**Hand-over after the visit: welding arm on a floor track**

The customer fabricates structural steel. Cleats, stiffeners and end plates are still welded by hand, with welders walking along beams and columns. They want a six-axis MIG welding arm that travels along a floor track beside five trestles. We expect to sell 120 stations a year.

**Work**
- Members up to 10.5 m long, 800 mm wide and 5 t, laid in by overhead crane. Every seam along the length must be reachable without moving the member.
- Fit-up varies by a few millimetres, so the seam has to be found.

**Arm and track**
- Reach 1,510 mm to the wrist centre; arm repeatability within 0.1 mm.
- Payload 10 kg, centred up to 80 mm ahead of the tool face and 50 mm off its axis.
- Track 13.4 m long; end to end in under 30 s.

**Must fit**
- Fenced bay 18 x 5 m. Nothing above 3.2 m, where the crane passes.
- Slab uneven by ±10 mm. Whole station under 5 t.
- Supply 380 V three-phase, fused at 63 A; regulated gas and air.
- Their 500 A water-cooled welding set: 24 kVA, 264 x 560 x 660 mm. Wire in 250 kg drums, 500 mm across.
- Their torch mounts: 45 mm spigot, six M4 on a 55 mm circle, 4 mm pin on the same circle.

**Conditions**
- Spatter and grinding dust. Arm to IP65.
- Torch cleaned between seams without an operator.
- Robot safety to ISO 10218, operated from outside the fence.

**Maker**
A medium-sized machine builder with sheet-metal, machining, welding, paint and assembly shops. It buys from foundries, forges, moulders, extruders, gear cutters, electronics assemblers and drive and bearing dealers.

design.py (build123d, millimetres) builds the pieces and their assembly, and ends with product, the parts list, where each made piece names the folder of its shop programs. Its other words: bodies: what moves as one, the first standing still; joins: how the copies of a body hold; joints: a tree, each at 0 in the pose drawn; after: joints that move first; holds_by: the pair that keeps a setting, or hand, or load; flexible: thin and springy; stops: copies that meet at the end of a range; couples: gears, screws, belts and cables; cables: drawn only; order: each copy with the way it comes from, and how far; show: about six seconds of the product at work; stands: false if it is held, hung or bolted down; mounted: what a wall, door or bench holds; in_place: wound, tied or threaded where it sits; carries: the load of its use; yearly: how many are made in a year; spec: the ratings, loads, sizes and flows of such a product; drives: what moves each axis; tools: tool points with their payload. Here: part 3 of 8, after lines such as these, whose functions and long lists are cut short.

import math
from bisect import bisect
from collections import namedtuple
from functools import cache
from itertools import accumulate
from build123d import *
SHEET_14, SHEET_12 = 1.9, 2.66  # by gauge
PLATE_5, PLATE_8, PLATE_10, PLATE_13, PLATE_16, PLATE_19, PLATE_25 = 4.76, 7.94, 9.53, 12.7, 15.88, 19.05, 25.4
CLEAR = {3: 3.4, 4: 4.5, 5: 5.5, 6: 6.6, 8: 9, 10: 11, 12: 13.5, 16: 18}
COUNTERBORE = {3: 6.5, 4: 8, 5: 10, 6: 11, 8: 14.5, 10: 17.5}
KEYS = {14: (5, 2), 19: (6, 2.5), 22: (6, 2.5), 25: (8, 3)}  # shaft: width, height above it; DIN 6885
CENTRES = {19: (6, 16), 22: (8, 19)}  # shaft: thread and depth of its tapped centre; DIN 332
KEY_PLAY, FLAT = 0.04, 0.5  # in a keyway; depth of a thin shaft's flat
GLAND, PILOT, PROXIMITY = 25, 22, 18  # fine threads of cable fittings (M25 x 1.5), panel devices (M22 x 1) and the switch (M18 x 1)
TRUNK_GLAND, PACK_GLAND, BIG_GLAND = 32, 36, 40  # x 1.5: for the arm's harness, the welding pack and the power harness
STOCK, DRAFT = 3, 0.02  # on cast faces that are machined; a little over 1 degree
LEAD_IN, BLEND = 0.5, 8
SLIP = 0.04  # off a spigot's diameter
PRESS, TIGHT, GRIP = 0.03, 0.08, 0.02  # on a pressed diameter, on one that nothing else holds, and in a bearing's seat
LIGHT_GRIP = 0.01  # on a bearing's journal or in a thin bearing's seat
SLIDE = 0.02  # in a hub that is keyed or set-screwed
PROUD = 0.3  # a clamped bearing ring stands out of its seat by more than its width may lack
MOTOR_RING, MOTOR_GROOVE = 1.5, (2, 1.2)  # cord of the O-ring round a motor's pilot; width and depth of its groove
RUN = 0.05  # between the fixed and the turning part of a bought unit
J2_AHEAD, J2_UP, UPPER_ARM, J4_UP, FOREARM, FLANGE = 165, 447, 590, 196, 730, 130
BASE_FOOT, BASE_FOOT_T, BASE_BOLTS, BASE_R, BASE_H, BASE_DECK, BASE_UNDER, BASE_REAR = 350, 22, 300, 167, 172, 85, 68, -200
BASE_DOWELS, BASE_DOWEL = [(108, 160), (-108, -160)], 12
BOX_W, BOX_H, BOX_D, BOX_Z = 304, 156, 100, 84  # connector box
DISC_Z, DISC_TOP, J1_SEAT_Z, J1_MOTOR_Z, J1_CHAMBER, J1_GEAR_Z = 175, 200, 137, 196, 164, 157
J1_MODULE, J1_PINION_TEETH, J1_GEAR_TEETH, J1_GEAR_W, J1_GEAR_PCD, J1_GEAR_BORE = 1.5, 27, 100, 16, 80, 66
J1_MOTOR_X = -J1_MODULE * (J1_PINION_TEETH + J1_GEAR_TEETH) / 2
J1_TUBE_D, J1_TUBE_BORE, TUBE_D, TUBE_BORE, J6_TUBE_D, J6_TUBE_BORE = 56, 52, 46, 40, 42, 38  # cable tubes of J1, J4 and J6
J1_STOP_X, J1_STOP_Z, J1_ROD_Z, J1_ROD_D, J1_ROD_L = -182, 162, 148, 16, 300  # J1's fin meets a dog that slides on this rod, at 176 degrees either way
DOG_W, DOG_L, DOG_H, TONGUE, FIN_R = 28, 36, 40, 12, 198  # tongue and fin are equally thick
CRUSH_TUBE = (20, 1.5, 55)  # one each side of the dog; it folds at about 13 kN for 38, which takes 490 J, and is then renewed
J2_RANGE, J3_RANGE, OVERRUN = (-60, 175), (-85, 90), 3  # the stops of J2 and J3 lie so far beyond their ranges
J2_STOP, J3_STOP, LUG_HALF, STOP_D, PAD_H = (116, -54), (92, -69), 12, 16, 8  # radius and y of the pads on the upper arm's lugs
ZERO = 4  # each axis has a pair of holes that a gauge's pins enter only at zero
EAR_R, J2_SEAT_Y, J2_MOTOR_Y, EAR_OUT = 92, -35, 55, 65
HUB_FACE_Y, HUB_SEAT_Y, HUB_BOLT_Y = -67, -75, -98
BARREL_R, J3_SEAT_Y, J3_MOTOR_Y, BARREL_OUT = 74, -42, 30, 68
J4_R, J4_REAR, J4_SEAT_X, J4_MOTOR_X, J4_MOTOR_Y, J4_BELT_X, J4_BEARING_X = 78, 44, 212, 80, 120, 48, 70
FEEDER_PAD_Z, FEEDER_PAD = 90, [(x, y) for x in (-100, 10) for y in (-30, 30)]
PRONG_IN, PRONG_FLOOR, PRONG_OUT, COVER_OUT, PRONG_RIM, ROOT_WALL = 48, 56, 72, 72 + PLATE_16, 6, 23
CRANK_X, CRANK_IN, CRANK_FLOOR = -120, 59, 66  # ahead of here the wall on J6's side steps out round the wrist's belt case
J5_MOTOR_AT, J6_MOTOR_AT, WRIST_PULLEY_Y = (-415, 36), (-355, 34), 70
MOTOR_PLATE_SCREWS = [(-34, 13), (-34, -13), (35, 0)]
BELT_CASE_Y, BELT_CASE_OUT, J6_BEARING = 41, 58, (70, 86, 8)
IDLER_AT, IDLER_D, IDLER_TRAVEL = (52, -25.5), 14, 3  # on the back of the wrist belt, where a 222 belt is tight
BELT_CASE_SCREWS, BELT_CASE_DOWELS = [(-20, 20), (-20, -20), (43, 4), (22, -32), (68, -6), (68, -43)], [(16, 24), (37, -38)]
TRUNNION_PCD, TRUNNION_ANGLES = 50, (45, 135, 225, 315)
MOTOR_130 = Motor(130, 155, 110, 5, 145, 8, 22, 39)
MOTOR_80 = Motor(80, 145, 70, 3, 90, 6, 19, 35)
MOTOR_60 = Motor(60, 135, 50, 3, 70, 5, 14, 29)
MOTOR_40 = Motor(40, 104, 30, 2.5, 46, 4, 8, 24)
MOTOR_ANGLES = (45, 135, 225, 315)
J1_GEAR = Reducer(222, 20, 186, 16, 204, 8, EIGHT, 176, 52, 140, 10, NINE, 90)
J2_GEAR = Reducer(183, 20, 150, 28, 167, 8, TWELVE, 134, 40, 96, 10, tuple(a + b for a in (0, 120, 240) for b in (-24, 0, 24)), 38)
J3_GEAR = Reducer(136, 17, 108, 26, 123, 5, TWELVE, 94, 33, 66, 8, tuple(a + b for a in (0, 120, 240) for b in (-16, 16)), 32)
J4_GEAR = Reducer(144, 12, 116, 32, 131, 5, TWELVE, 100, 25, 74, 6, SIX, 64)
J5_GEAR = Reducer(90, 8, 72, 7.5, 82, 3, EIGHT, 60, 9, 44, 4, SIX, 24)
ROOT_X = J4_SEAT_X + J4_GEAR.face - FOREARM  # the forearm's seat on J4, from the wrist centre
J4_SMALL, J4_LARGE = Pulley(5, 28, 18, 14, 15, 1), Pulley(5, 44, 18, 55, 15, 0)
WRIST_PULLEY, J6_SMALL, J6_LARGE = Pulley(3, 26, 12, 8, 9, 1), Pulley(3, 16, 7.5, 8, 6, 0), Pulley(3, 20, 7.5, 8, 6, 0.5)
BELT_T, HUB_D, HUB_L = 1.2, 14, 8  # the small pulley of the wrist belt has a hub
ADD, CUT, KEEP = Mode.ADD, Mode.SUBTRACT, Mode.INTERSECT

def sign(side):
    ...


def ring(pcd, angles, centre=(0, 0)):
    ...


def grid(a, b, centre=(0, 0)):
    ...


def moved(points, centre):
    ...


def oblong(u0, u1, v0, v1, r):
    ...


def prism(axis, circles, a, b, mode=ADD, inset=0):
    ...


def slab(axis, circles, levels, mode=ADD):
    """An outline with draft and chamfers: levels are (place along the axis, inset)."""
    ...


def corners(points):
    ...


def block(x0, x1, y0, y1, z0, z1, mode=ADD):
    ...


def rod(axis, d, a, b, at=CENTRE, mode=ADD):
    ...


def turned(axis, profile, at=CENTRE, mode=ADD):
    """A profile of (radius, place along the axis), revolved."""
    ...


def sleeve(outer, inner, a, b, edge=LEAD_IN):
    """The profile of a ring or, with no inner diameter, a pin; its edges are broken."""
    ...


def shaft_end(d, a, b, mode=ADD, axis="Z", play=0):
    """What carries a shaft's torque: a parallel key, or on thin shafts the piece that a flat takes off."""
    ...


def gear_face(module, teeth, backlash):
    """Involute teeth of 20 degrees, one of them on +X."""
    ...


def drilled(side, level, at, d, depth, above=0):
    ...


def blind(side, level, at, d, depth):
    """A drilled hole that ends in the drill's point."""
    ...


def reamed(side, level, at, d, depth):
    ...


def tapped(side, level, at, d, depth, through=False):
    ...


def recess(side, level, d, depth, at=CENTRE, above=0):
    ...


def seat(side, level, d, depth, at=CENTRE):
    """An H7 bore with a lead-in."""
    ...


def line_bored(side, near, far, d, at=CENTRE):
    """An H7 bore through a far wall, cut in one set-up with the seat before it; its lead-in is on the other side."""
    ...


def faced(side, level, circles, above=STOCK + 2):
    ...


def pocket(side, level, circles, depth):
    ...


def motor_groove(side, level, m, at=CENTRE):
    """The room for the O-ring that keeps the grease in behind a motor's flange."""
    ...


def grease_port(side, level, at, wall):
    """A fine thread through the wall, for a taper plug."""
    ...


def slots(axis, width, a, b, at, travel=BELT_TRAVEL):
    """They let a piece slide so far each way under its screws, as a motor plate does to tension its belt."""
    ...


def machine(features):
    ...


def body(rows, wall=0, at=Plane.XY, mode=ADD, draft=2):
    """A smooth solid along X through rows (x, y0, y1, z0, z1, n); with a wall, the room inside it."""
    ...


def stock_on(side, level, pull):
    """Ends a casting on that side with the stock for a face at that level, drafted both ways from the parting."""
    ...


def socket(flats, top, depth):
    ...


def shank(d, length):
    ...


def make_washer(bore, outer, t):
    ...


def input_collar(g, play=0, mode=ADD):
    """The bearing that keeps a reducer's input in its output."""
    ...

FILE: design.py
@cache
def make_j1_input():
    with BuildPart() as part:
        g, top, hole, pilot = J1_GEAR, J1_SEAT_Z - J1_GEAR_Z, J1_TUBE_D / 2 + 1, (J1_GEAR_BORE - SLIP) / 2
        turned("Z", [(hole, top - 5), (pilot - LEAD_IN, top - 5), (pilot, top - 4.5), (pilot, top), (g.bore / 2, top), (g.bore / 2, g.face - 12 - RUN), (hole, g.face - 12 - RUN)])
        input_collar(g)
        rod("Z", 5, top, top + 12, ring(J1_GEAR_PCD, MOTOR_ANGLES), CUT)
    return part.part


def draw_bolt_seat(m):
    """From the motor's flange: where the head of the screw bears that draws an input gear onto the shaft."""
    return m.shaft_l + 8 * CENTRES[m.shaft][0]


@cache
def make_input_gear(g, m, gap):
    """The sun gear of a cycloidal reducer, keyed and bolted on a motor whose flange lies `gap` behind the reducer's."""
    with BuildPart() as part:
        start, end = m.shaft_l - gap - 24, m.shaft_l - gap
        turned("Z", sleeve(g.bore, 0, start, g.face - 12 - RUN))
        rod("Z", m.shaft + SLIDE, start, end, mode=CUT)
        shaft_end(m.shaft, start, end, CUT, play=KEY_PLAY)
        rod("Z", CLEAR[CENTRES[m.shaft][0]], end, g.face, mode=CUT)
        rod("Z", COUNTERBORE[CENTRES[m.shaft][0]], draw_bolt_seat(m) - gap, g.face, mode=CUT)
    return part.part


@cache
def make_j4_generator():
    with BuildPart() as part:
        g = J4_GEAR
        turned("Z", [(J4_LARGE.bore / 2, -g.back - 6), (g.bore / 2, -g.back - 6), (g.bore / 2, g.face - 12 - RUN), (24.5, g.face - 12 - RUN), (24.5, 14 - g.back), (J4_LARGE.bore / 2, 14 - g.back)])
    return part.part


@cache
def make_j5_generator():
    with BuildPart() as part:
        g, end = J5_GEAR, WRIST_PULLEY_Y + WRIST_PULLEY.width - PRONG_FLOOR
        rod("Z", g.bore, -g.back, g.thick)
        input_collar(g)
        rod("Z", 12, g.thick, end - WRIST_PULLEY.width)
        turned("Z", sleeve(WRIST_PULLEY.bore, 0, 0, end))
        shaft_end(WRIST_PULLEY.bore, end - WRIST_PULLEY.width, end)
    return part.part


def pulley_radius(p):
    return p.pitch * p.teeth / math.tau - 0.12 * p.pitch


SET_SCREW = {3: 3, 5: 4}  # by the belt's pitch; as long as they are thick, and set in thread locker


def set_screw_sides(p):
    return ("+X", "+Y") if p is J4_LARGE else ("+X",)


def set_screw_z(p):
    return -HUB_L / 2 if p is J6_SMALL else p.width / 2


def set_screw_tip(p):
    """It bears on the shaft's key or flat; J4's sleeve is round, and takes two."""
    return p.bore / 2 + (0 if p is J4_LARGE else KEYS[p.bore][1] if p.bore in KEYS else -FLAT)


@cache
def make_pulley(p):
    with BuildPart() as pulley:
        r = pulley_radius(p)
        rod("Z", 2 * r, 0, p.width)
        rod("Z", 0.6 * p.pitch, 0, p.width, ring(2 * r - 0.2 * p.pitch, [360 * k / p.teeth for k in range(p.teeth)]), CUT)
        if p.flange:
            for z in (0, p.width - p.flange):
                rod("Z", 2 * r + p.pitch, z, z + p.flange)
        foot = -HUB_L if p is J6_SMALL else 0
        if foot:
            rod("Z", HUB_D, foot, 0)
        rod("Z", p.bore + SLIDE, foot, p.width, mode=CUT)
        if p is not J4_LARGE:
            shaft_end(p.bore, foot, p.width, CUT, play=KEY_PLAY)
        for side in set_screw_sides(p):
            rod(side, SET_SCREW[p.pitch], 0, r, [(0, set_screw_z(p))], CUT)
    return pulley.part


@cache
def make_belt(axis, start, a, first, b, second, *idlers):
    """A toothed belt drawn without its teeth"""
    with BuildPart() as belt:
        wheels = [(*a, pulley_radius(first) + BELT_T), *((*at, -IDLER_D / 2 - 0.01) for at in idlers), (*b, pulley_radius(second) + BELT_T)]
        edges = [start + (first.width + s * first.belt) / 2 for s in (-1, 1)]
        prism(axis, wheels, *edges)
        prism(axis, wheels, *edges, CUT, inset=BELT_T - 0.01)
    return belt.part


# ---------------------------------------------------------------- base
BASE_WALL, BASE_HOLES = 12, grid(BASE_BOLTS, BASE_BOLTS)
BASE_HOLDS = ring(250, (45, 135, 225, 315))  # they hold the casting on the mill, and are plugged
J1_ZERO_AT = (-65, 144)
BOX_SCREWS = grid(BOX_W - 22, BOX_H - 56, (0, BOX_Z))
BASE_REAR_TOP, DOG_Z, DOG_WAY = BOX_Z + BOX_H / 2 + 1, DISC_Z - 2 - DOG_H, DOG_L / 2 + CRUSH_TUBE[2] + 0.1
J1_ROD_SCREW = [(J1_STOP_X, 100)]
J1_ROD_HOLES = [drilled(s, sign(s) * (BOX_W / 2 + 5), [(J1_STOP_X, J1_ROD_Z)], J1_ROD_D + 0.5, BOX_W / 2 + 7 - DOG_WAY) for s in ("-Y", "+Y")]
J1_ROD_TAP = [tapped("+Z", BASE_REAR_TOP, J1_ROD_SCREW, 6, BASE_REAR_TOP - J1_ROD_Z - J1_ROD_D / 2 + 1, True)]
BASE_FEATURES = [
    faced("-Z", 0, oblong(BASE_REAR - 10, BASE_FOOT / 2 + 10, -BASE_FOOT / 2 - 10, BASE_FOOT / 2 + 10, 10)),
    pocket("-Z", 0, oblong(BASE_FOOT / 2 - 2.5, BASE_FOOT / 2 + 24, -50, 50, 9), BASE_FOOT_T),  # locating face, where the gate was
    recess("-Z", BASE_UNDER, J1_GEAR.out_pcd + 24, 0, above=STOCK + 1),
    faced("+Z", BASE_H, [(0, 0, BASE_R + 3)]),
    recess("+Z", BASE_DECK + 5, 200, 0, above=STOCK + 1),
    seat("+Z", BASE_DECK + 5, J1_GEAR.output, 5),
    seat("+Z", BASE_DECK, J1_TUBE_D, BASE_DECK - BASE_UNDER + STOCK + 1),
    drilled("+Z", BASE_DECK, ring(J1_GEAR.out_pcd, J1_GEAR.out_angles), CLEAR[J1_GEAR.out_screw], BASE_DECK - BASE_UNDER),
    blind("+Z", BASE_H, [J1_ZERO_AT], ZERO, 8),
    pocket("+Z", BASE_REAR_TOP + 1, oblong(J1_STOP_X - DOG_W / 2 - 0.25, J1_STOP_X + DOG_W / 2 + 0.25, -DOG_WAY, DOG_WAY, 5.6), BASE_REAR_TOP + 1.5 - DOG_Z),
    tapped("-X", BASE_REAR, BOX_SCREWS, 5, 12),
]
BASE_BOLT_HOLES = [drilled("-Z", 0, BASE_HOLES, CLEAR[16], BASE_FOOT_T), reamed("-Z", 0, BASE_DOWELS, BASE_DOWEL, BASE_FOOT_T)]
BASE_HOLD_HOLES = [drilled("+Z", BASE_DECK, BASE_HOLDS, CLEAR[6], BASE_DECK - BASE_UNDER)]
BASE_WEEPS = [drilled(s, sign(s) * (BASE_R + 1), [(0, BASE_DECK + 3.5)], CLEAR[6], 28) for s in ("-Y", "+Y")]  # what gets in under the turret runs out here, not down to the cables


@cache
def base_casting():
    with BuildPart() as cast:
        half = BASE_FOOT / 2
        slab("Z", oblong(-half, half, -half, half, 25), [(-STOCK, 0), (BASE_FOOT_T - 2, 0.6), (BASE_FOOT_T, 2.6)])
        turned("Z", [(0, 0), (BASE_R + 5, 0), (BASE_R + 5, BASE_FOOT_T), (BASE_R + 1, BASE_FOOT_T + 5), (BASE_R - 2.5, BASE_H + STOCK), (0, BASE_H + STOCK)])
        slab("Z", oblong(BASE_REAR + 4, -80, -128, 128, 8), [(-STOCK, 0), (BOX_Z + BOX_H / 2 - 6, 3.2), (BOX_Z + BOX_H / 2 - 3, 6)])
        fillet(cast.edges(Select.NEW).filter_by(lambda e: e.bounding_box().max.Z > BASE_FOOT_T + 8), BLEND / 2)
        slab("Z", oblong(BASE_REAR - 8, BASE_REAR + 34, -BOX_W / 2 - 5, BOX_W / 2 + 5, 6), [(-STOCK, 0), (BASE_REAR_TOP, 3.2)])
        block(BASE_REAR - 20, BASE_REAR, -200, 200, -10, 200, CUT)
        inner = BASE_R - BASE_WALL
        turned("Z", [(0, BASE_DECK + 5 + STOCK), (102, BASE_DECK + 5 + STOCK), (112, BASE_DECK), (inner - 12, BASE_DECK), (inner - 6, BASE_DECK + 6), (inner - 3, BASE_H + 10), (0, BASE_H + 10)], mode=CUT)
    return cast.part


@cache
def base_core():
    """The room behind the drum, the one under the deck, and the way between them."""
    with BuildPart() as core:
        prism("X", oblong(-113, 113, 16, DOG_Z - 9, 10), BASE_REAR, -100)
        rod("Z", 2 * BASE_R, 0, 200, mode=CUT)
        prism("X", oblong(-50, 50, 16, BASE_UNDER - 8, 10), BASE_REAR, -140)
        inner = BASE_R - BASE_WALL
        turned("Z", [(0, -40), (inner - 1, -40), (inner + 1, -STOCK), (inner - 2, BASE_UNDER - 4), (inner - 8, BASE_UNDER + 2), (96, BASE_UNDER + 2), (86, BASE_UNDER - STOCK), (0, BASE_UNDER - STOCK)])
    return core.part


@cache
def make_base():
    with BuildPart() as base:
        add(base_casting())
        add(base_core(), mode=CUT)
        machine(BASE_FEATURES + BASE_BOLT_HOLES + BASE_HOLD_HOLES + BASE_WEEPS + J1_ROD_HOLES + J1_ROD_TAP)
    return base.part


DOG_FEATURES = [
    *[faced("+Z", J1_STOP_Z - DOG_Z, oblong(-DOG_W, DOG_W, *sorted((s * TONGUE / 2, s * (DOG_L / 2 + 12))), 9), above=DOG_H + DOG_Z - J1_STOP_Z) for s in (-1, 1)],
    drilled("+Y", DOG_L / 2, [(0, J1_ROD_Z - DOG_Z)], J1_ROD_D + 0.5, DOG_L),
]


@cache
def make_stop_dog():
    with BuildPart() as dog:
        block(-DOG_W / 2, DOG_W / 2, -DOG_L / 2, DOG_L / 2, 0, DOG_H)
        machine(DOG_FEATURES)
    return dog.part


@cache
def make_crush_tube():
    with BuildPart() as tube:
        d, wall, length = CRUSH_TUBE
        rod("Z", d, 0, length)
        rod("Z", d - 2 * wall, 0, length, mode=CUT)
    return tube.part


@cache
def make_stop_pad(d, height):
    """A polyurethane pad on a steel stud."""
    with BuildPart() as pad:
        turned("Z", [*shank(d, d + 2), (STOP_D / 2, 0), (STOP_D / 2, height - 1), (STOP_D / 2 - 1, height), (0, height)])
        socket(4, height, 3)
    return pad.part


def tube_profile(a, b, collar):
    """A cable tube, pressed in at a as far as its collar."""
    r, s, e = (J1_TUBE_D + TIGHT) / 2, J1_TUBE_BORE / 2, LEAD_IN
    return [(r - e, a), (r, a + e), (r, collar), (r + 3, collar), (r + 3, collar + 3), (J1_TUBE_D / 2, collar + 3), (J1_TUBE_D / 2, b - 1), (J1_TUBE_D / 2 - e, b), (s + e, b), (s, b - 1), (s, a + 1), (s + e, a)]


J1_TUBE = tube_profile(BASE_UNDER, DISC_TOP, BASE_DECK)


@cache
def make_j1_tube():
    with BuildPart() as tube:
        turned("Z", J1_TUBE)
    return tube.part


# ---------------------------------------------------------------- turret
UPRIGHT = Plane((0, 0, 0), x_dir=(0, 0, 1), z_dir=(0, 1, 0))  # rows run up Z, across X, and part at Y = 0
NECK = [(186, 46, 157, -100, 100, 3.6), (225, 50, 160, -76, 86, 3.6), (275, 56, 178, -50, 72, 3.8), (340, 70, 212, -33, 62, 4), (400, 84, 236, -30, 58, 4), (J2_UP, 92, 238, -30, 56, 4)]
J2_AT, J1_MOTOR_AT = (J2_AHEAD, J2_UP), (J1_MOTOR_X, 0)
TAIL = [(-252, 80, 28), (-254, 0, 28), (-252, -80, 28)]
TURRET_COVER_SCREWS = [(-246, -96), (-246, 96), (40, -115), (40, 115)]
TURRET_FEATURES = [
    faced("-Z", J1_SEAT_Z, [(0, 0, 126)]),
    seat("-Z", J1_SEAT_Z, J1_GEAR.body, J1_GEAR.back + 2),
    tapped("-Z", J1_SEAT_Z, ring(J1_GEAR.pcd, J1_GEAR.angles), J1_GEAR.screw, 18),
    recess("-Z", DISC_Z + 3, J1_TUBE_D + 4, DISC_TOP - DISC_Z - 2),
    seat("-Z", DISC_Z + 3, J1_TUBE_D + 14, 8),
    faced("+Z", J1_MOTOR_Z, oblong(J1_MOTOR_X - 68, J1_MOTOR_X + 68, -68, 68, 10), above=6),
    motor_groove("+Z", J1_MOTOR_Z, MOTOR_130, [J1_MOTOR_AT]),
    seat("+Z", J1_MOTOR_Z - MOTOR_GROOVE[1], MOTOR_130.pilot, 6 - MOTOR_GROOVE[1], [J1_MOTOR_AT]),
    recess("+Z", J1_MOTOR_Z - 6, 50, J1_MOTOR_Z - 6 - J1_GEAR_Z + 3, [J1_MOTOR_AT]),
    tapped("+Z", J1_MOTOR_Z, ring(MOTOR_130.pcd, MOTOR_ANGLES, J1_MOTOR_AT), MOTOR_130.screw, 12),
    faced("-Y", J2_SEAT_Y, [(*J2_AT, EAR_R + 3)]),
    seat("-Y", J2_SEAT_Y, J2_GEAR.body, J2_GEAR.back + 2, [J2_AT]),
    tapped("-Y", J2_SEAT_Y, ring(J2_GEAR.pcd, J2_GEAR.angles, J2_AT), J2_GEAR.screw, 18),
    recess("+Y", EAR_OUT, 170, EAR_OUT - J2_MOTOR_Y, [J2_AT], above=2),
    motor_groove("+Y", J2_MOTOR_Y, MOTOR_130, [J2_AT]),
    *line_bored("-Y", 27, J2_MOTOR_Y - MOTOR_GROOVE[1], MOTOR_130.pilot, [J2_AT]),
    tapped("+Y", J2_MOTOR_Y, ring(MOTOR_130.pcd, MOTOR_ANGLES, J2_AT), MOTOR_130.screw, 16),
]


def roof(y):
    """The turret's top, which falls to both sides for draft."""
    return DISC_TOP - abs(y) * DRAFT


HARNESS_SCREWS = [(-12, 50), (12, 50)]
TURRET_TAPS = [tapped("+Z", roof(y), [(x, y)], 5, *((10,) if x > -100 else (20, True))) for x, y in TURRET_COVER_SCREWS + HARNESS_SCREWS]
TURRET_GREASE = [
    grease_port("+Z", DISC_TOP, [(0, -66), (0, 66)], 23),
    grease_port("+Z", J2_UP + EAR_R + 1, [(J2_AHEAD, 10)], 23),
    grease_port("+X", J2_AHEAD + EAR_R + 1, [(10, J2_UP)], 23),
]


TURRET_ZEROS = [drilled("+Z", roof(J1_ZERO_AT[1]), [J1_ZERO_AT], ZERO, 20), blind("+X", J2_AHEAD + EAR_R + 0.5, [(-22, J2_UP)], ZERO, 8)]


def stop_boss(centre, radius, lug, way, r):
    """The outline of a boss that the pad of the upper arm's lug meets when the lug is OVERRUN past that angle; it is long that way, for strength."""
    first = lug + way * (OVERRUN + math.degrees(math.asin((LUG_HALF + PAD_H + r) / radius)))
    return [(*p, r) for p in ring(2 * radius, (first, first + way * math.degrees(r / radius)), centre)]


J2_BOSSES = [stop_boss(J2_AT, J2_STOP[0], 90 - end, way, 12) for end, way in zip(J2_RANGE, (1, -1))]


def ridge(low, high, mode):
    """The room between two heights on the parting, narrowing to both sides."""
    fall = 200 * DRAFT
    prism("X", corners([(-200, low + fall), (0, low), (200, low + fall), (200, high - fall), (0, high), (-200, high - fall)]), -320, 320, mode)

@cache
def turret_casting():
    with BuildPart() as cast:
        turned("Z", [(0, DISC_Z), (BASE_R, DISC_Z), (BASE_R, DISC_TOP - 9), (BASE_R - 8, DISC_TOP + 1), (0, DISC_TOP + 1)])
        slab("Y", oblong(-280, -86, DISC_Z + 6, DISC_TOP + 8, 4), [(-120, 2.4), (0, 0), (120, 2.4)])
        prism("Z", [(0, 0, BASE_R + 20), *TAIL], DISC_Z, DISC_TOP + 9, KEEP)
        slab("Y", oblong(-110, -20, DISC_Z + 4, DISC_TOP - 4, 4), [(100, 0), (172, 1.5), (174, 3.5)])  # lug for J1's zero mark
        slab("Y", oblong(150, FIN_R, DISC_Z - 1, DISC_TOP - 6, 4), [(-16, 0.5), (0, 0), (16, 0.5)])
        ridge(DISC_Z, DISC_TOP, KEEP)
        slab("Y", oblong(BASE_R + 5, FIN_R, J1_STOP_Z + 3, DISC_Z + 10, 3), [(-TONGUE / 2, 0.15), (0, 0), (TONGUE / 2, 0.15)])  # J1's fin
        turned("Z", [(0, J1_SEAT_Z - 6), (J1_GEAR.flange / 2, J1_SEAT_Z - 6), (J1_GEAR.flange / 2 + 0.6, DISC_Z - 6), (120, DISC_Z + 5), (0, DISC_Z + 5)])
        stock_on("-Z", J1_SEAT_Z, "Y")
        turned("Z", [(0, J1_GEAR_Z - 9), (28, J1_GEAR_Z - 8), (31, J1_GEAR_Z - 5), (31, DISC_Z + 5), (0, DISC_Z + 5)], [J1_MOTOR_AT])  # round the pinion
        body(NECK, at=UPRIGHT)
        fillet(cast.edges(Select.NEW).filter_by(lambda e: e.bounding_box().max.X < 150), BLEND / 2)
        turned("Y", [(0, J2_SEAT_Y - STOCK), (EAR_R, J2_SEAT_Y - STOCK), (EAR_R + 1, 0), (EAR_R - 0.5, EAR_OUT - 3), (EAR_R - 3.5, EAR_OUT), (0, EAR_OUT)], [J2_AT])
        fillet(cast.edges(Select.NEW), BLEND)
        for boss in J2_BOSSES:
            slab("Y", boss, [(J2_STOP[1] - 10, 0.2), (J2_SEAT_Y, -0.4), (0, -1)])
        slab("Y", [*J2_BOSSES[0], (*ring(2 * EAR_R - 36, [172], J2_AT)[0], 24)], [(J2_SEAT_Y + 1, -0.5), (0, -1.2), (8, -1), (12, 3)])  # rib behind the rear one
    return cast.part


@cache
def turret_cores():
    with BuildPart() as gear_room:
        turned("Z", [(0, J1_SEAT_Z - 72), (J1_CHAMBER / 2, J1_SEAT_Z - 56), (J1_CHAMBER / 2, DISC_Z - 1), (J1_CHAMBER / 2 - 4, DISC_Z + 3), (0, DISC_Z + 3)])
    with BuildPart() as ear:
        turned("Y", [(0, -75), (69, -75), (71, -36), (72, 0), (71, 22), (66, 28), (55, 28), (52, 31), (52, J2_MOTOR_Y + STOCK), (82, J2_MOTOR_Y + STOCK), (80, EAR_OUT + 35), (0, EAR_OUT + 35)], [J2_AT])
    with BuildPart() as neck:
        body([(206, *NECK[0][1:3], -86, 92, 3.6), *NECK[1:4]], wall=13, at=UPRIGHT)
        slab("Y", [(120, 228, 16), (250, 232, 16), (250, 296, 16), (130, 304, 16)], [(-22, 1), (0, 0), (44, 1.5)])  # window between the two ribs
    return gear_room.part, ear.part, neck.part


@cache
def make_turret():
    with BuildPart() as turret:
        add(turret_casting())
        add(list(turret_cores()), mode=CUT)
        machine(TURRET_FEATURES)
        machine(TURRET_TAPS + TURRET_GREASE + TURRET_ZEROS)
    return turret.part


HUMP, HUMP_TOP = [(-150, -88, 24), (12, -97, 26), (12, 97, 26), (-150, 88, 24)], 359
HUMP_REAR, HUMP_REAR_HALF, HUMP_REAR_TOP, HUMP_WALL, HUMP_LOW = -278, 87, 312, 5, DISC_TOP - 6
GLAND_Z, HARNESS_CLAMP_Z = 262, 218
GLAND_INSET = (GLAND_Z - HUMP_LOW) * DRAFT
LEAN = math.degrees(math.atan(DRAFT))
COVER_GLANDS = [*(Location((x, GLAND_INSET - HUMP_REAR_HALF, GLAND_Z), (90 - LEAN, 0, 0)) for x in (-238, -194)), Pos(-14, 72, HUMP_TOP)]
COVER_THREADS = (PACK_GLAND, TRUNK_GLAND, GLAND)
TURRET_COVER_FEATURES = [drilled("+Z", DISC_TOP + 5, TURRET_COVER_SCREWS, CLEAR[5], 8)]


def hump(wall, mode):
    slab("Z", HUMP, [(HUMP_LOW - wall, wall), (HUMP_TOP - 22 - wall / 2, 6 + wall), (HUMP_TOP - 6 - wall, 12 + wall), (HUMP_TOP - wall, 20 + wall / 2)], mode)
    levels = [(z, wall + (z - HUMP_LOW) * DRAFT) for z in (HUMP_LOW - wall, HUMP_REAR_TOP - 12 - wall / 2)]
    slab("Z", oblong(HUMP_REAR, -130, -HUMP_REAR_HALF, HUMP_REAR_HALF, 20), [*levels, (HUMP_REAR_TOP - wall, 14 + wall / 2)], mode)


@cache
def turret_cover_casting():
    with BuildPart() as cast:
        hump(0, ADD)
        for x, y in TURRET_COVER_SCREWS:  # feet
            slab("Z", [(x, y, 9), (x, y - math.copysign(14, y), 9)], [(HUMP_LOW, 0), (DISC_TOP + 5, 0.4)])
    return cast.part


@cache
def turret_cover_core():
    """The room inside; it also forms the rim, which follows the turret's top."""
    with BuildPart() as core:
        slab("Z", oblong(HUMP_REAR - 20, 70, -145, 145, 12), [(HUMP_LOW - 25, 2), (HUMP_LOW, 0), (DISC_TOP, 1)])
        ridge(0, DISC_TOP, KEEP)
        hump(HUMP_WALL, ADD)
    return core.part


@cache
def make_turret_cover():
    with BuildPart() as cover:
        add(turret_cover_casting())
        add(turret_cover_core(), mode=CUT)
        machine(TURRET_COVER_FEATURES)
        for place, d in zip(COVER_GLANDS, COVER_THREADS):
            with Locations(place):
                Cylinder(d / 2, 2 * HUMP_WALL + 2, mode=CUT)
    return cover.part


@cache
def make_harness_clamp():
    """It holds the bundle above J1's tube, so that it twists between here and the base's sockets"""
    with BuildPart() as clamp:
        r = J1_TUBE_BORE / 2
        block(-20, 20, r + 7, 58, HUMP_LOW, DISC_TOP + 5)
        block(-7, 7, r + 7, r + 15, DISC_TOP, HARNESS_CLAMP_Z + 6)
        prism("Z", [(0, 0, r + 4), (0, r + 8, 7)], HARNESS_CLAMP_Z - 6, HARNESS_CLAMP_Z + 6)
        rod("Z", 2 * r, DISC_TOP, HARNESS_CLAMP_Z + 6, mode=CUT)
        ridge(0, DISC_TOP, CUT)
        rod("Z", CLEAR[5], HUMP_LOW, DISC_TOP + 5, HARNESS_SCREWS, CUT)
    return clamp.part


J1_GEAR_BLANK = sleeve(J1_MODULE * (J1_GEAR_TEETH + 2), J1_GEAR_BORE, 0, J1_GEAR_W)
J1_PINION_BORE, J1_HUB_D, J1_HUB_L = MOTOR_130.shaft + SLIDE, 34, 12
J1_PINION_RING = sleeve(J1_MODULE * (J1_PINION_TEETH + 2), J1_PINION_BORE, 0, J1_GEAR_W + 1)
J1_PINION_HUB = sleeve(J1_HUB_D, J1_PINION_BORE, -J1_HUB_L, 0)
J1_PINION_BLANK = [*J1_PINION_HUB[:2], (J1_HUB_D / 2, 0), *J1_PINION_RING[:6], *J1_PINION_HUB[6:]]
J1_PINION_FEATURES = [tapped("-X", -J1_HUB_D / 2, [(0, -J1_HUB_L / 2)], 5, 7, True)]  # the set screw faces the key
J1_GEAR_FEATURES = [
    drilled("+Z", J1_GEAR_W, ring(J1_GEAR_PCD, MOTOR_ANGLES), CLEAR[5], J1_GEAR_W),
    recess("+Z", J1_GEAR_W, COUNTERBORE[5], 6, ring(J1_GEAR_PCD, MOTOR_ANGLES)),
]
J1_BACKLASH = 0.06


@cache
def make_j1_gear():
    with BuildPart() as gear:
        turned("Z", J1_GEAR_BLANK)
        extrude(gear_face(J1_MODULE, J1_GEAR_TEETH, J1_BACKLASH), amount=J1_GEAR_W, dir=(0, 0, 1), mode=KEEP)
        machine(J1_GEAR_FEATURES)
    return gear.part


@cache
def make_j1_pinion():
    with BuildPart() as pinion:
        turned("Z", J1_PINION_BLANK)
        extrude(gear_face(J1_MODULE, J1_PINION_TEETH, J1_BACKLASH), amount=J1_GEAR_W + 1, both=True, mode=KEEP)
        shaft_end(MOTOR_130.shaft, -J1_HUB_L, J1_GEAR_W + 1, CUT, play=KEY_PLAY)
        machine(J1_PINION_FEATURES)
    return pinion.part


# ---------------------------------------------------------------- upper arm: X from J2 to J3, parted at Z = 0
BOW = [(0, -128, -72, -84, 84, 4.5), (70, -146, -75, -80, 80, 4.5), (160, -177, -92, -69, 69, 4.5), (290, -194, -108, -61, 61, 4.5), (410, -190, -103, -59, 59, 4.5), (500, -168, -82, -61, 61, 4.5), (UPPER_ARM, -130, -72, -63, 63, 4.5)]
ARM_WALL, ARM_LAND_Y = 7, -192  # the land on the belly takes the name plate, and the casting lies on it to be machined
J3_AT = (UPPER_ARM, 0)
HUBS = [((0, 0), J2_GEAR, 90, 1), (J3_AT, J3_GEAR, 68, -1)]  # centre, reducer, radius, the way to the arm's middle


def hub_bolts(centre, g, way):
    return ring(g.out_pcd, [a + 90 - 90 * way + 60 for a in g.out_angles], centre)


def hub_dowel(centre, g, way):
    return ring(g.out_pcd, [90 - 90 * way], centre)


DIAMOND_L, DIAMOND_HEAD, DIAMOND_LAND = 30, 10, 2  # the hubs' dowels: length, what stands in the reducer, width of the two lands
TOOL_DIAMOND, CASE_DIAMOND = (10, 4, 1, GRIP), (16, 8, 0.8, GRIP)  # the same, and the shank's oversize, of the pins that clock the torch and the wrist's belt case
CASE_PIN_TURN = math.degrees(math.atan2(BELT_CASE_DOWELS[0][1] - BELT_CASE_DOWELS[1][1], BELT_CASE_DOWELS[1][0] - BELT_CASE_DOWELS[0][0]))  # relieved toward the round dowel
RING_W = 22  # of the steel rings under the hubs' screws
ARM_LUGS = [(J2_STOP[0], J2_STOP[1], 18), (UPPER_ARM - J3_STOP[0], J3_STOP[1], 13)]  # x, y of the pads, half the length

UPPER_ARM_FEATURES = [f for centre, g, r, way in HUBS for f in (
    faced("+Y", HUB_FACE_Y, [(*centre, r + 4)]),
    seat("+Y", HUB_FACE_Y, g.output, HUB_FACE_Y - HUB_SEAT_Y, [centre]),
    drilled("+Y", HUB_SEAT_Y, hub_bolts(centre, g, way), CLEAR[g.out_screw], HUB_SEAT_Y - HUB_BOLT_Y),
    reamed("+Y", HUB_SEAT_Y, hub_dowel(centre, g, way), g.out_screw, HUB_SEAT_Y - HUB_BOLT_Y),
    recess("-Y", HUB_BOLT_Y, g.out_pcd + RING_W + 2, 0, [centre], above=STOCK),
    blind("-Z" if way > 0 else "+Z", -way * r, [(centre[0], -85)], ZERO, 8),
)] + [tapped("+Z", LUG_HALF, [(x, y) for x, y, _ in ARM_LUGS], 6, 2 * LUG_HALF, True)]


ARM_TIES = [(x, z) for x in (102, UPPER_ARM - 102) for z in (-20, 20)]  # they hold the casting on the router, and later the harness's ties
ARM_TIE_HOLES = [drilled("+Y", HUB_FACE_Y - 4, ARM_TIES, CLEAR[6], 30)]


@cache
def upper_arm_casting():
    with BuildPart() as cast:
        body(BOW)
        for centre, g, r, way in HUBS:
            turned("Y", [(0, HUB_FACE_Y + 6), (r, HUB_FACE_Y + 6), (r, -116), (r - 4, -126), (r - 12, -131), (0, -142)], [centre])
            fillet(cast.edges(Select.NEW), BLEND)
        stock_on("+Y", HUB_FACE_Y, "Z")
        for x, y, half in ARM_LUGS:
            slab("Z", oblong(x - half, x + half, -95, y + STOP_D / 2, 4), [(-LUG_HALF, 0.3), (0, 0), (LUG_HALF, 0.3)])
        block(0, UPPER_ARM, ARM_LAND_Y - 10, ARM_LAND_Y, -90, 90, CUT)
    return cast.part


@cache
def upper_arm_core():
    """The hollow, and at each hub the pear-shaped well for the bolts, through which the harness enters."""
    with BuildPart() as core:
        body([(88, -153, -78, -78, 78, 4.5), *BOW[2:5], (508, -165, -81, -61, 61, 4.5)], wall=ARM_WALL)
        for (x, z), g, r, way in HUBS:
            prism("Y", [(x, z, g.out_pcd / 2 + 13), (x + way * 92, z, 32)], HUB_BOLT_Y - 2, -215)
    return core.part


@cache
def make_upper_arm():
    with BuildPart() as arm:
        add(upper_arm_casting())
        add(upper_arm_core(), mode=CUT)
        machine(UPPER_ARM_FEATURES + ARM_TIE_HOLES)
    return arm.part


@cache
def make_diamond_pin(d, length=DIAMOND_L, head=DIAMOND_HEAD, land=DIAMOND_LAND, grip=PRESS):
    """A spigot or round dowel centres a piece and this pin only clocks it: its head is relieved along X, toward that centre"""
    with BuildPart() as pin:
        turned("Z", sleeve(d - SLIDE, 0, 0, head + 1))
        half = [(land / 2, -d / 2), (0.4 * d, 0), (land / 2, d / 2)]
        prism("Z", corners(half + [(-u, -v) for u, v in half]), 0, head, KEEP)
        turned("Z", sleeve(d + grip, 0, head, length))  # s6, pressed into an H7 hole
    return pin.part


@cache
def make_bolt_ring(g):
    """It spreads the screws' load over the machined floor of the well, and keeps the dowel in"""
    with BuildPart() as part:
        rod("Z", g.out_pcd + RING_W, 0, PLATE_5)
        rod("Z", g.out_pcd - RING_W, 0, PLATE_5, mode=CUT)
        rod("Z", CLEAR[g.out_screw], 0, PLATE_5, ring(g.out_pcd, g.out_angles), CUT)
    return part.part


# ---------------------------------------------------------------- elbow housing: origin on J3, parted at Y = 0
J4_AT, J4_MOTOR_AT = (0, J4_UP), (J4_MOTOR_Y, J4_UP)
ELBOW_WEB = [(10, -6, 62), (112, 24, 28), (178, 130, 26), (170, 180, 20), (76, 180, 16), (40, 112, -19), (-104, 82, 11), (-104, 66, 11), (-90, 18, -26)]
ELBOW_CHIN = [(92, 14, 14), (112, 24, 30), (180, 128, 27), (174, 190, 24), (96, 190, 14), (62, 80, 14)]
ELBOW_HOLLOW = [(110, 32, 12), (172, 116, 9), (92, 116, 9), (70, 76, 9)]
J4_BELT_CASE = [(*J4_AT, 60), (*J4_MOTOR_AT, 46)]
J4_BELT_ROOM = [(*J4_AT, 44), (*J4_MOTOR_AT, 31)]
REAR_PLATE_SCREWS = ring(104, (90, 150, 210, 270), J4_AT) + ring(77, (80, 0, -80), J4_MOTOR_AT)
J4_BEARING, J4_RETAINER_D, J4_RETAINER_SCREWS = (55, 72, 9), 87, ring(80, MOTOR_ANGLES)  # 6811
J4_PLATE_X, J4_PLATE_SCREWS = J4_MOTOR_X - PLATE_8, [(u, s * v) for u, v in ((-14, 39), (12, 36.5)) for s in (-1, 1)]
ELBOW_GREASE = [grease_port("-Z", -BARREL_R - 1, [(0, -1)], 20), grease_port("-X", -BARREL_R - 1, [(-1, 0)], 20)]  # filled from below; the rear one vents it with the forearm down
J4_RETAINER_TAPS = [tapped("-X", J4_BEARING_X + PROUD, moved(J4_RETAINER_SCREWS, J4_AT), 3, 7)]
ELBOW_ZEROS = [blind("-X", -BARREL_R - 0.3, [(-30, 0)], ZERO, 8), blind("-Y", -J4_R, [(J4_SEAT_X - 12, J4_UP)], ZERO, 8)]
J3_BOSSES = [stop_boss((0, 0), J3_STOP[0], -90 - end, way, 11) for end, way in zip(J3_RANGE, (1, -1))]
SPLITTER_AT = (118, 96)
CLAMP_SCREWS = [(176, -18), (176, 18)]
ELBOW_FEATURES = [
    faced("-Y", J3_SEAT_Y, [(0, 0, BARREL_R + 1.5)]),
    seat("-Y", J3_SEAT_Y, J3_GEAR.body, J3_GEAR.back + 2),
    tapped("-Y", J3_SEAT_Y, ring(J3_GEAR.pcd, J3_GEAR.angles), J3_GEAR.screw, 14),
    recess("+Y", BARREL_OUT, 108, BARREL_OUT - J3_MOTOR_Y, above=2),
    motor_groove("+Y", J3_MOTOR_Y, MOTOR_80),
    *line_bored("-Y", 9, J3_MOTOR_Y - MOTOR_GROOVE[1], MOTOR_80.pilot),
    tapped("+Y", J3_MOTOR_Y, ring(MOTOR_80.pcd, MOTOR_ANGLES), MOTOR_80.screw, 14),
    drilled("+Y", 8, [SPLITTER_AT], GLAND, 16),
    faced("+X", J4_SEAT_X, [(*J4_AT, J4_R + 3)]),
    seat("+X", J4_SEAT_X, J4_GEAR.body, J4_GEAR.back + 2, [J4_AT]),
    tapped("+X", J4_SEAT_X, ring(J4_GEAR.pcd, J4_GEAR.angles, J4_AT), J4_GEAR.screw, 14),
    pocket("+Y", J4_MOTOR_Y + 46, oblong(J4_PLATE_X, J4_MOTOR_X + 20, J4_UP - 62, J4_UP + 62, 9), 82),
    faced("-X", J4_REAR, [(u, v, r + 3) for u, v, r in J4_BELT_CASE]),
    pocket("-X", J4_REAR, J4_BELT_ROOM, J4_BEARING_X - J4_REAR - 2),
    recess("-X", J4_BEARING_X - 2, J4_RETAINER_D + 1, 2 + PROUD, [J4_AT]),
    seat("-X", J4_BEARING_X + PROUD, J4_BEARING[1] - GRIP, J4_BEARING[2] - PROUD, [J4_AT]),
    recess("-X", J4_BEARING_X + J4_BEARING[2], J4_GEAR.bore + 3, 10, [J4_AT]),  # lets the wave generator through
    recess("-X", J4_BEARING_X - 2, 54, J4_PLATE_X - J4_BEARING_X + 2, [J4_MOTOR_AT]),
    tapped("-X", J4_REAR, REAR_PLATE_SCREWS, 4, 10),
    tapped("+X", J4_PLATE_X, moved(J4_PLATE_SCREWS, J4_MOTOR_AT), 5, 9),
    faced("+Z", FEEDER_PAD_Z, oblong(-125, 24, -52, 52, 8)),
    tapped("+Z", FEEDER_PAD_Z, FEEDER_PAD, 8, 16),
    faced("+Z", J4_UP + J4_R + 4, oblong(150, 202, -40, 40, 8)),
    tapped("+Z", J4_UP + J4_R + 4, CLAMP_SCREWS, 5, 10),
]


@cache
def elbow_casting():
    with BuildPart() as cast:
        slab("Y", ELBOW_WEB, [(-40, 5), (-36, 1), (0, 0), (38, 1), (42, 5)])
        slab("Y", ELBOW_CHIN, [(-58, 12), (-54, 6), (-44, 1.2), (0, 0), (48, 1.2), (58, 6), (62, 12)])
        for s in (-1, 1):
            slab("Y", ELBOW_HOLLOW, [(s * 8, 3), (s * 11, 0), (s * 64, -2)], CUT)
        turned("Y", [(0, J3_SEAT_Y - STOCK), (BARREL_R, J3_SEAT_Y - STOCK), (BARREL_R + 1, 0), (BARREL_R, BARREL_OUT - 4), (BARREL_R - 4, BARREL_OUT), (0, BARREL_OUT)])
        fillet(cast.edges(Select.NEW), BLEND / 2)
        turned("X", [(0, J4_MOTOR_X - 8), (56, J4_MOTOR_X - 9), (64, J4_MOTOR_X + 2), (70, 120), (J4_R, 156), (J4_R, J4_SEAT_X + 6), (0, J4_SEAT_X + 6)], [J4_AT])
        stock_on("+X", J4_SEAT_X, "Y")
        slab("Y", oblong(156, 196, J4_UP + 50, J4_UP + J4_R + 4 + STOCK, 5), [(-30, 1), (0, 0), (30, 1)])  # pad for the cable clamp
        add(j4_belt_case())
        for boss in J3_BOSSES:
            slab("Y", boss, [(J3_STOP[1] - STOP_D / 2, 0.2), (0, -1.2), (20, -0.8), (24, 3)])
    return cast.part


def j4_belt_case():
    with BuildPart() as case:
        prism("X", J4_BELT_CASE, J4_REAR - 6, J4_MOTOR_X + 6)
        stock = [(y, STOCK + 2 - abs(y) * DRAFT) for y in (-70, 0, 170)]
        prism("Z", corners([(J4_MOTOR_X + s, y) for y, s in stock] + [(J4_REAR - s, y) for y, s in stock[::-1]]), 0, 300, KEEP)
    return case.part


@cache
def elbow_cores():
    with BuildPart() as j3:
        turned("Y", [(0, -80), (48, -80), (50, -42), (51, -12), (57, -6), (57, 4), (51, 10), (35, 10), (32, 13), (32, J3_MOTOR_Y + STOCK), (51, J3_MOTOR_Y + STOCK), (49.5, BARREL_OUT + 30), (0, BARREL_OUT + 30)])
    with BuildPart() as j4:
        turned("X", [(0, 6), (32, 14), (32, 86), (50, 90), (56, 120), (60, 160), (54, 172), (54, J4_SEAT_X + 45), (0, J4_SEAT_X + 56)], [J4_AT])
    return j3.part, j4.part


@cache
def make_elbow():
    with BuildPart() as elbow:
        add(elbow_casting())
        add(list(elbow_cores()), mode=CUT)
        machine(ELBOW_FEATURES + J4_RETAINER_TAPS + ELBOW_GREASE + ELBOW_ZEROS)
    return elbow.part


J4_PLATE_FEATURES = [seat("+X", PLATE_8, MOTOR_60.pilot, PLATE_8), tapped("+X", PLATE_8, ring(MOTOR_60.pcd, MOTOR_ANGLES), MOTOR_60.screw, PLATE_8, True)]


@cache
def make_j4_motor_plate():
    with BuildPart() as plate:
        prism("X", [(-26, -41, 7), (12, -36, 10), (26, -24, 7), (26, 24, 7), (12, 36, 10), (-26, 41, 7)], 0, PLATE_8)
        slots("X", 6, 0, PLATE_8, J4_PLATE_SCREWS)
        machine(J4_PLATE_FEATURES)
    return plate.part


REAR_PLATE_T = PLATE_8
REAR_PLATE_FEATURES = [
    seat("-X", -REAR_PLATE_T, 58, 6, [J4_AT]),
    recess("-X", 6 - REAR_PLATE_T, 50, REAR_PLATE_T - 6, [J4_AT]),
    drilled("-X", -REAR_PLATE_T, REAR_PLATE_SCREWS, CLEAR[4], REAR_PLATE_T),
]


@cache
def make_rear_plate():
    with BuildPart() as plate:
        prism("X", J4_BELT_CASE, -REAR_PLATE_T, 0)
        machine(REAR_PLATE_FEATURES)
    return plate.part


# Both tubes of J4 lie along Z, from the rear.
J4_SLEEVE_L, J4_SLEEVE_BORE = J4_SEAT_X - J4_GEAR.back + 14 - J4_BELT_X, 49
J4_SLEEVE_COLLAR = J4_BEARING_X + J4_BEARING[2] - J4_BELT_X
J4_JOURNAL = (J4_LARGE.bore + LIGHT_GRIP) / 2
J4_SNAP_RING = (53.8, 58.4, 1.5)  # bore, outside, thickness; SW 55
J4_GROOVE = (J4_SNAP_RING[0], J4_BEARING_X - J4_BELT_X - J4_SNAP_RING[2] - 0.1, J4_BEARING_X - J4_BELT_X)  # diameter, from, to
J4_SLEEVE = [(27, 0), (27.5, 0.5), (27.5, J4_GROOVE[1]), (J4_JOURNAL, J4_GROOVE[2]), (J4_JOURNAL, J4_SLEEVE_COLLAR),
             (30, J4_SLEEVE_COLLAR), (30, J4_SLEEVE_COLLAR + 4), (27.5 + PRESS, J4_SLEEVE_COLLAR + 4), (27.5 + PRESS, J4_SLEEVE_L - 1.5), (27, J4_SLEEVE_L), (J4_SLEEVE_BORE / 2, J4_SLEEVE_L), (J4_SLEEVE_BORE / 2, 0)]
J4_TUBE_L = J4_SEAT_X + J4_GEAR.face + 3 - J4_REAR + REAR_PLATE_T + 2
J4_TUBE = [(22.5, 0), (23, 1), (23, J4_TUBE_L - 17), (23 + TIGHT / 2, J4_TUBE_L - 15), (23 + TIGHT / 2, J4_TUBE_L - 3), (26, J4_TUBE_L - 3), (26, J4_TUBE_L), (21, J4_TUBE_L), (20, J4_TUBE_L - 1), (20, 1), (21, 0)]


@cache
def make_j4_sleeve():
    """The wave generator is pressed on at the bench; the fit slips at some 170 N m, where the belt brings 6. Collar and snap ring pass its thrust to the bearing."""
    with BuildPart() as part:
        turned("Z", J4_SLEEVE)
        d, a, b = J4_GROOVE
        turned("Z", [(d / 2, a), (J4_JOURNAL + 1, a), (J4_JOURNAL + 1, b), (d / 2, b)], mode=CUT)
    return part.part


@cache
def make_snap_ring():
    with BuildPart() as part:
        add(make_washer(*J4_SNAP_RING))
        block(0, J4_SNAP_RING[1], -1.5, 1.5, 0, J4_SNAP_RING[2], CUT)
    return part.part


@cache
def make_j4_retainer():
    """It clamps the bearing's outer ring against the housing's shoulder"""
    with BuildPart() as part:
        rod("Z", J4_RETAINER_D, 0, SHEET_12)
        rod("Z", J4_BEARING[1] - 5, 0, SHEET_12, mode=CUT)
        rod("Z", CLEAR[3], 0, SHEET_12, J4_RETAINER_SCREWS, CUT)
    return part.part


@cache
def make_j4_tube():
    with BuildPart() as part:
        turned("Z", J4_TUBE)
    return part.part


# ---------------------------------------------------------------- forearm: origin at the wrist centre, parted at Y = 0
FOREARM_SIDE = [(ROOT_X + 34, -54, 18), (-395, -40, 26), (-205, -324, -300), (0, 0, 53), (-130, 460, -400), (-340, -20, 98), (ROOT_X + 34, 62, 18)]
COVER_SCREWS = [(ROOT_X + 27, 65), (ROOT_X + 27, -57), (ROOT_X + 27, 4), (-330, 67), (-330, -37), (-200, 54), (-200, -14), (-70, 46), (-70, -32)]
COVER_BOSS = 13
FORK_ROOT = -305  # where the top and bottom walls end


def motor_plate_screws(at):
    return moved(MOTOR_PLATE_SCREWS, at)


def motor_plate_outline(at=(0, 0)):
    return [(at[0] + u, at[1] + v, r) for u, v, r in oblong(-43, 44, -27, 27, 8)]


FOREARM_FEATURES = [
    *[f for s, at, floor in (("-Y", J5_MOTOR_AT, PRONG_FLOOR), ("+Y", J6_MOTOR_AT, CRANK_FLOOR)) for f in (
        faced(s, sign(s) * PRONG_OUT, [(u, v, r + 3) for u, v, r in FOREARM_SIDE]),
        recess(s, sign(s) * floor, 93, 0, above=PRONG_OUT - floor),
        faced(s, sign(s) * PRONG_FLOOR, [(u, v, r + 2) for u, v, r in motor_plate_outline(at)], above=PRONG_OUT - PRONG_FLOOR),
        pocket(s, sign(s) * PRONG_FLOOR, oblong(at[0] - 27, at[0] + 27, at[1] - 23, at[1] + 23, 8), PRONG_FLOOR - PRONG_IN + 3),
        tapped(s, sign(s) * PRONG_FLOOR, motor_plate_screws(at), 4, PRONG_FLOOR - PRONG_IN + 3, True),
        tapped(s, sign(s) * PRONG_OUT, COVER_SCREWS, 4, 9.2),
    )],
    seat("-Y", -PRONG_FLOOR, J5_GEAR.body, PRONG_FLOOR - PRONG_IN),
    tapped("-Y", -PRONG_FLOOR, ring(J5_GEAR.pcd, J5_GEAR.angles), J5_GEAR.screw, PRONG_FLOOR - PRONG_IN, True),
    *line_bored("-Y", CRANK_IN, CRANK_FLOOR, 36),
    tapped("+Y", CRANK_FLOOR, ring(TRUNNION_PCD, TRUNNION_ANGLES), 4, CRANK_FLOOR - CRANK_IN, True),
    blind("-Y", -71.5, [(ROOT_X + 4, 0)], ZERO, 8),
    blind("+Z", 52, [(0, -PRONG_IN - 4)], ZERO, 6),
    faced("-X", ROOT_X - 4, [(0, 0, 78)]),
    seat("-X", ROOT_X - 4, J4_GEAR.output, 4),
    drilled("-X", ROOT_X, ring(J4_GEAR.out_pcd, J4_GEAR.out_angles), CLEAR[J4_GEAR.out_screw], ROOT_WALL),
]


FOREARM_HOLDS = [(-440, -30), (-320, -14), (-285, 50), (-160, 10)]  # they hold the casting on the router, and are plugged
FOREARM_HOLD_HOLES = [drilled(s, sign(s) * (PRONG_FLOOR + 2), FOREARM_HOLDS, CLEAR[6], 14) for s in ("-Y", "+Y")]


def crank():
    """The raised floor at the end of the prong on J6's side."""
    with BuildPart() as part:
        prism("Y", FOREARM_SIDE, PRONG_FLOOR, CRANK_FLOOR + 2, inset=3)
        prism("Z", corners([(CRANK_X - 28, PRONG_FLOOR), (60, PRONG_FLOOR), (60, CRANK_FLOOR + 2), (CRANK_X - 14, CRANK_FLOOR + 2)]), -100, 100, KEEP)
    return part.part


@cache
def forearm_casting():
    with BuildPart() as cast:
        side = PRONG_OUT + STOCK
        slab("Y", FOREARM_SIDE, [(-side, 1.5), (0, 0), (side, 1.5)])
        turned("X", [(0, ROOT_X - 10), (70, ROOT_X - 10), (71.5, ROOT_X + 2), (71.5, ROOT_X + 10), (67, ROOT_X + 22), (0, ROOT_X + 22)])
        stock_on("-X", ROOT_X - 4, "Y")
        for s in (-1, 1):
            slab("Y", FOREARM_SIDE, [(s * (PRONG_FLOOR + 2), PRONG_RIM + 4), (s * (PRONG_FLOOR + 4), PRONG_RIM + 2), (s * (side + 1), PRONG_RIM + 1.3)], CUT)
            turned("Y", [(0, s * PRONG_FLOOR), (COVER_BOSS / 2 + 0.6, s * PRONG_FLOOR), (COVER_BOSS / 2, s * side), (0, s * side)], COVER_SCREWS)
        add(crank())
    return cast.part


@cache
def forearm_core():
    """The motor room in the root, the way through to J4 and the gap between the prongs."""
    with BuildPart() as core:
        prism("Y", FOREARM_SIDE, -PRONG_IN - 2, PRONG_IN + 2, inset=7)
        block(ROOT_X + ROOT_WALL, FORK_ROOT, -60, 60, -100, 100, KEEP)
        prism("Z", oblong(FORK_ROOT - 30, 100, -PRONG_IN, PRONG_IN, 30), -100, 105)
        prism("Z", corners([(CRANK_X - 14, PRONG_IN - 2), (70, PRONG_IN - 2), (70, CRANK_IN), (CRANK_X, CRANK_IN)]), -100, 105)
        rod("X", 56, ROOT_X - 40, ROOT_X + 40)
    return core.part


@cache
def make_forearm():
    with BuildPart() as forearm:
        add(forearm_casting())
        add(forearm_core(), mode=CUT)
        machine(FOREARM_FEATURES + FOREARM_HOLD_HOLES)
    return forearm.part


@cache
def make_blanking_plug():
    with BuildPart() as plug:
        r = CLEAR[6] / 2 + 0.3
        turned("Z", [(0, -5), (r - 1, -5), (r, -4), (r, 0), (5, 0), (5, 1), (4, 1.5), (0, 1.5)])
    return plug.part


COVER_T, COVER_SKIN, COVER_BEVEL, COVER_SEAT, COVER_INSET = COVER_OUT - PRONG_OUT, 3, 5, 8, 1.5
COVER_ROOM = [(ROOT_X + 42, -46, 9), *[(u, v, r - 17) for u, v, r in FOREARM_SIDE[1:-1]], (ROOT_X + 42, 54, 9)]


def cover_features(s):
    inner, outer = ("-Y", "+Y") if s > 0 else ("+Y", "-Y")
    return [
        pocket(inner, 0, COVER_ROOM, COVER_T - COVER_SKIN),
        drilled(inner, 0, COVER_SCREWS, CLEAR[4], COVER_T),
        recess(outer, s * COVER_T, COUNTERBORE[4], COVER_T - COVER_SEAT, COVER_SCREWS),
    ]


@cache
def make_side_cover(s):
    with BuildPart() as cover:
        slab("Y", FOREARM_SIDE, [(0, COVER_INSET), (s * (COVER_T - COVER_BEVEL), COVER_INSET), (s * COVER_T, COVER_INSET + COVER_BEVEL)])
        machine(cover_features(s))
    return cover.part


MOTOR_PLATE_FEATURES = [
    seat("-Y", 0, MOTOR_40.pilot, PLATE_5),
    tapped("-Y", 0, ring(MOTOR_40.pcd, MOTOR_ANGLES), MOTOR_40.screw, PLATE_5, True),
]


@cache
def make_motor_plate():
    with BuildPart() as plate:
        prism("Y", motor_plate_outline(), 0, PLATE_5)
        slots("Y", CLEAR[4], 0, PLATE_5, MOTOR_PLATE_SCREWS)
        machine(MOTOR_PLATE_FEATURES)
    return plate.part


# The trunnion and the countershaft lie along Z, at their places along J5.
TRUNNION_IN, TRUNNION_OUT = BELT_CASE_OUT - 7, WRIST_PULLEY_Y - 1
TRUNNION_SEAT, TRUNNION_JOURNAL = (16 - LIGHT_GRIP) / 2, (30 - SLIDE) / 2  # bearings 688 and 6806; the 6806 is J5's floating bearing, and the journal slides into it by hand
TRUNNION = [(14.5, TRUNNION_IN), (TRUNNION_JOURNAL, TRUNNION_IN + 0.5), (TRUNNION_JOURNAL, BELT_CASE_OUT), (16.5, BELT_CASE_OUT), (16.5, CRANK_IN), (17.5, CRANK_IN), (18 - SLIP / 2, CRANK_IN + 0.5), (18 - SLIP / 2, CRANK_FLOOR), (31, CRANK_FLOOR), (31, TRUNNION_OUT),
            (8.3, TRUNNION_OUT), (TRUNNION_SEAT, TRUNNION_OUT - 0.3), (TRUNNION_SEAT, TRUNNION_OUT - 5), (7, TRUNNION_OUT - 5),
            (7, TRUNNION_IN + 5), (TRUNNION_SEAT, TRUNNION_IN + 5), (TRUNNION_SEAT, TRUNNION_IN + 0.3), (8.3, TRUNNION_IN)]
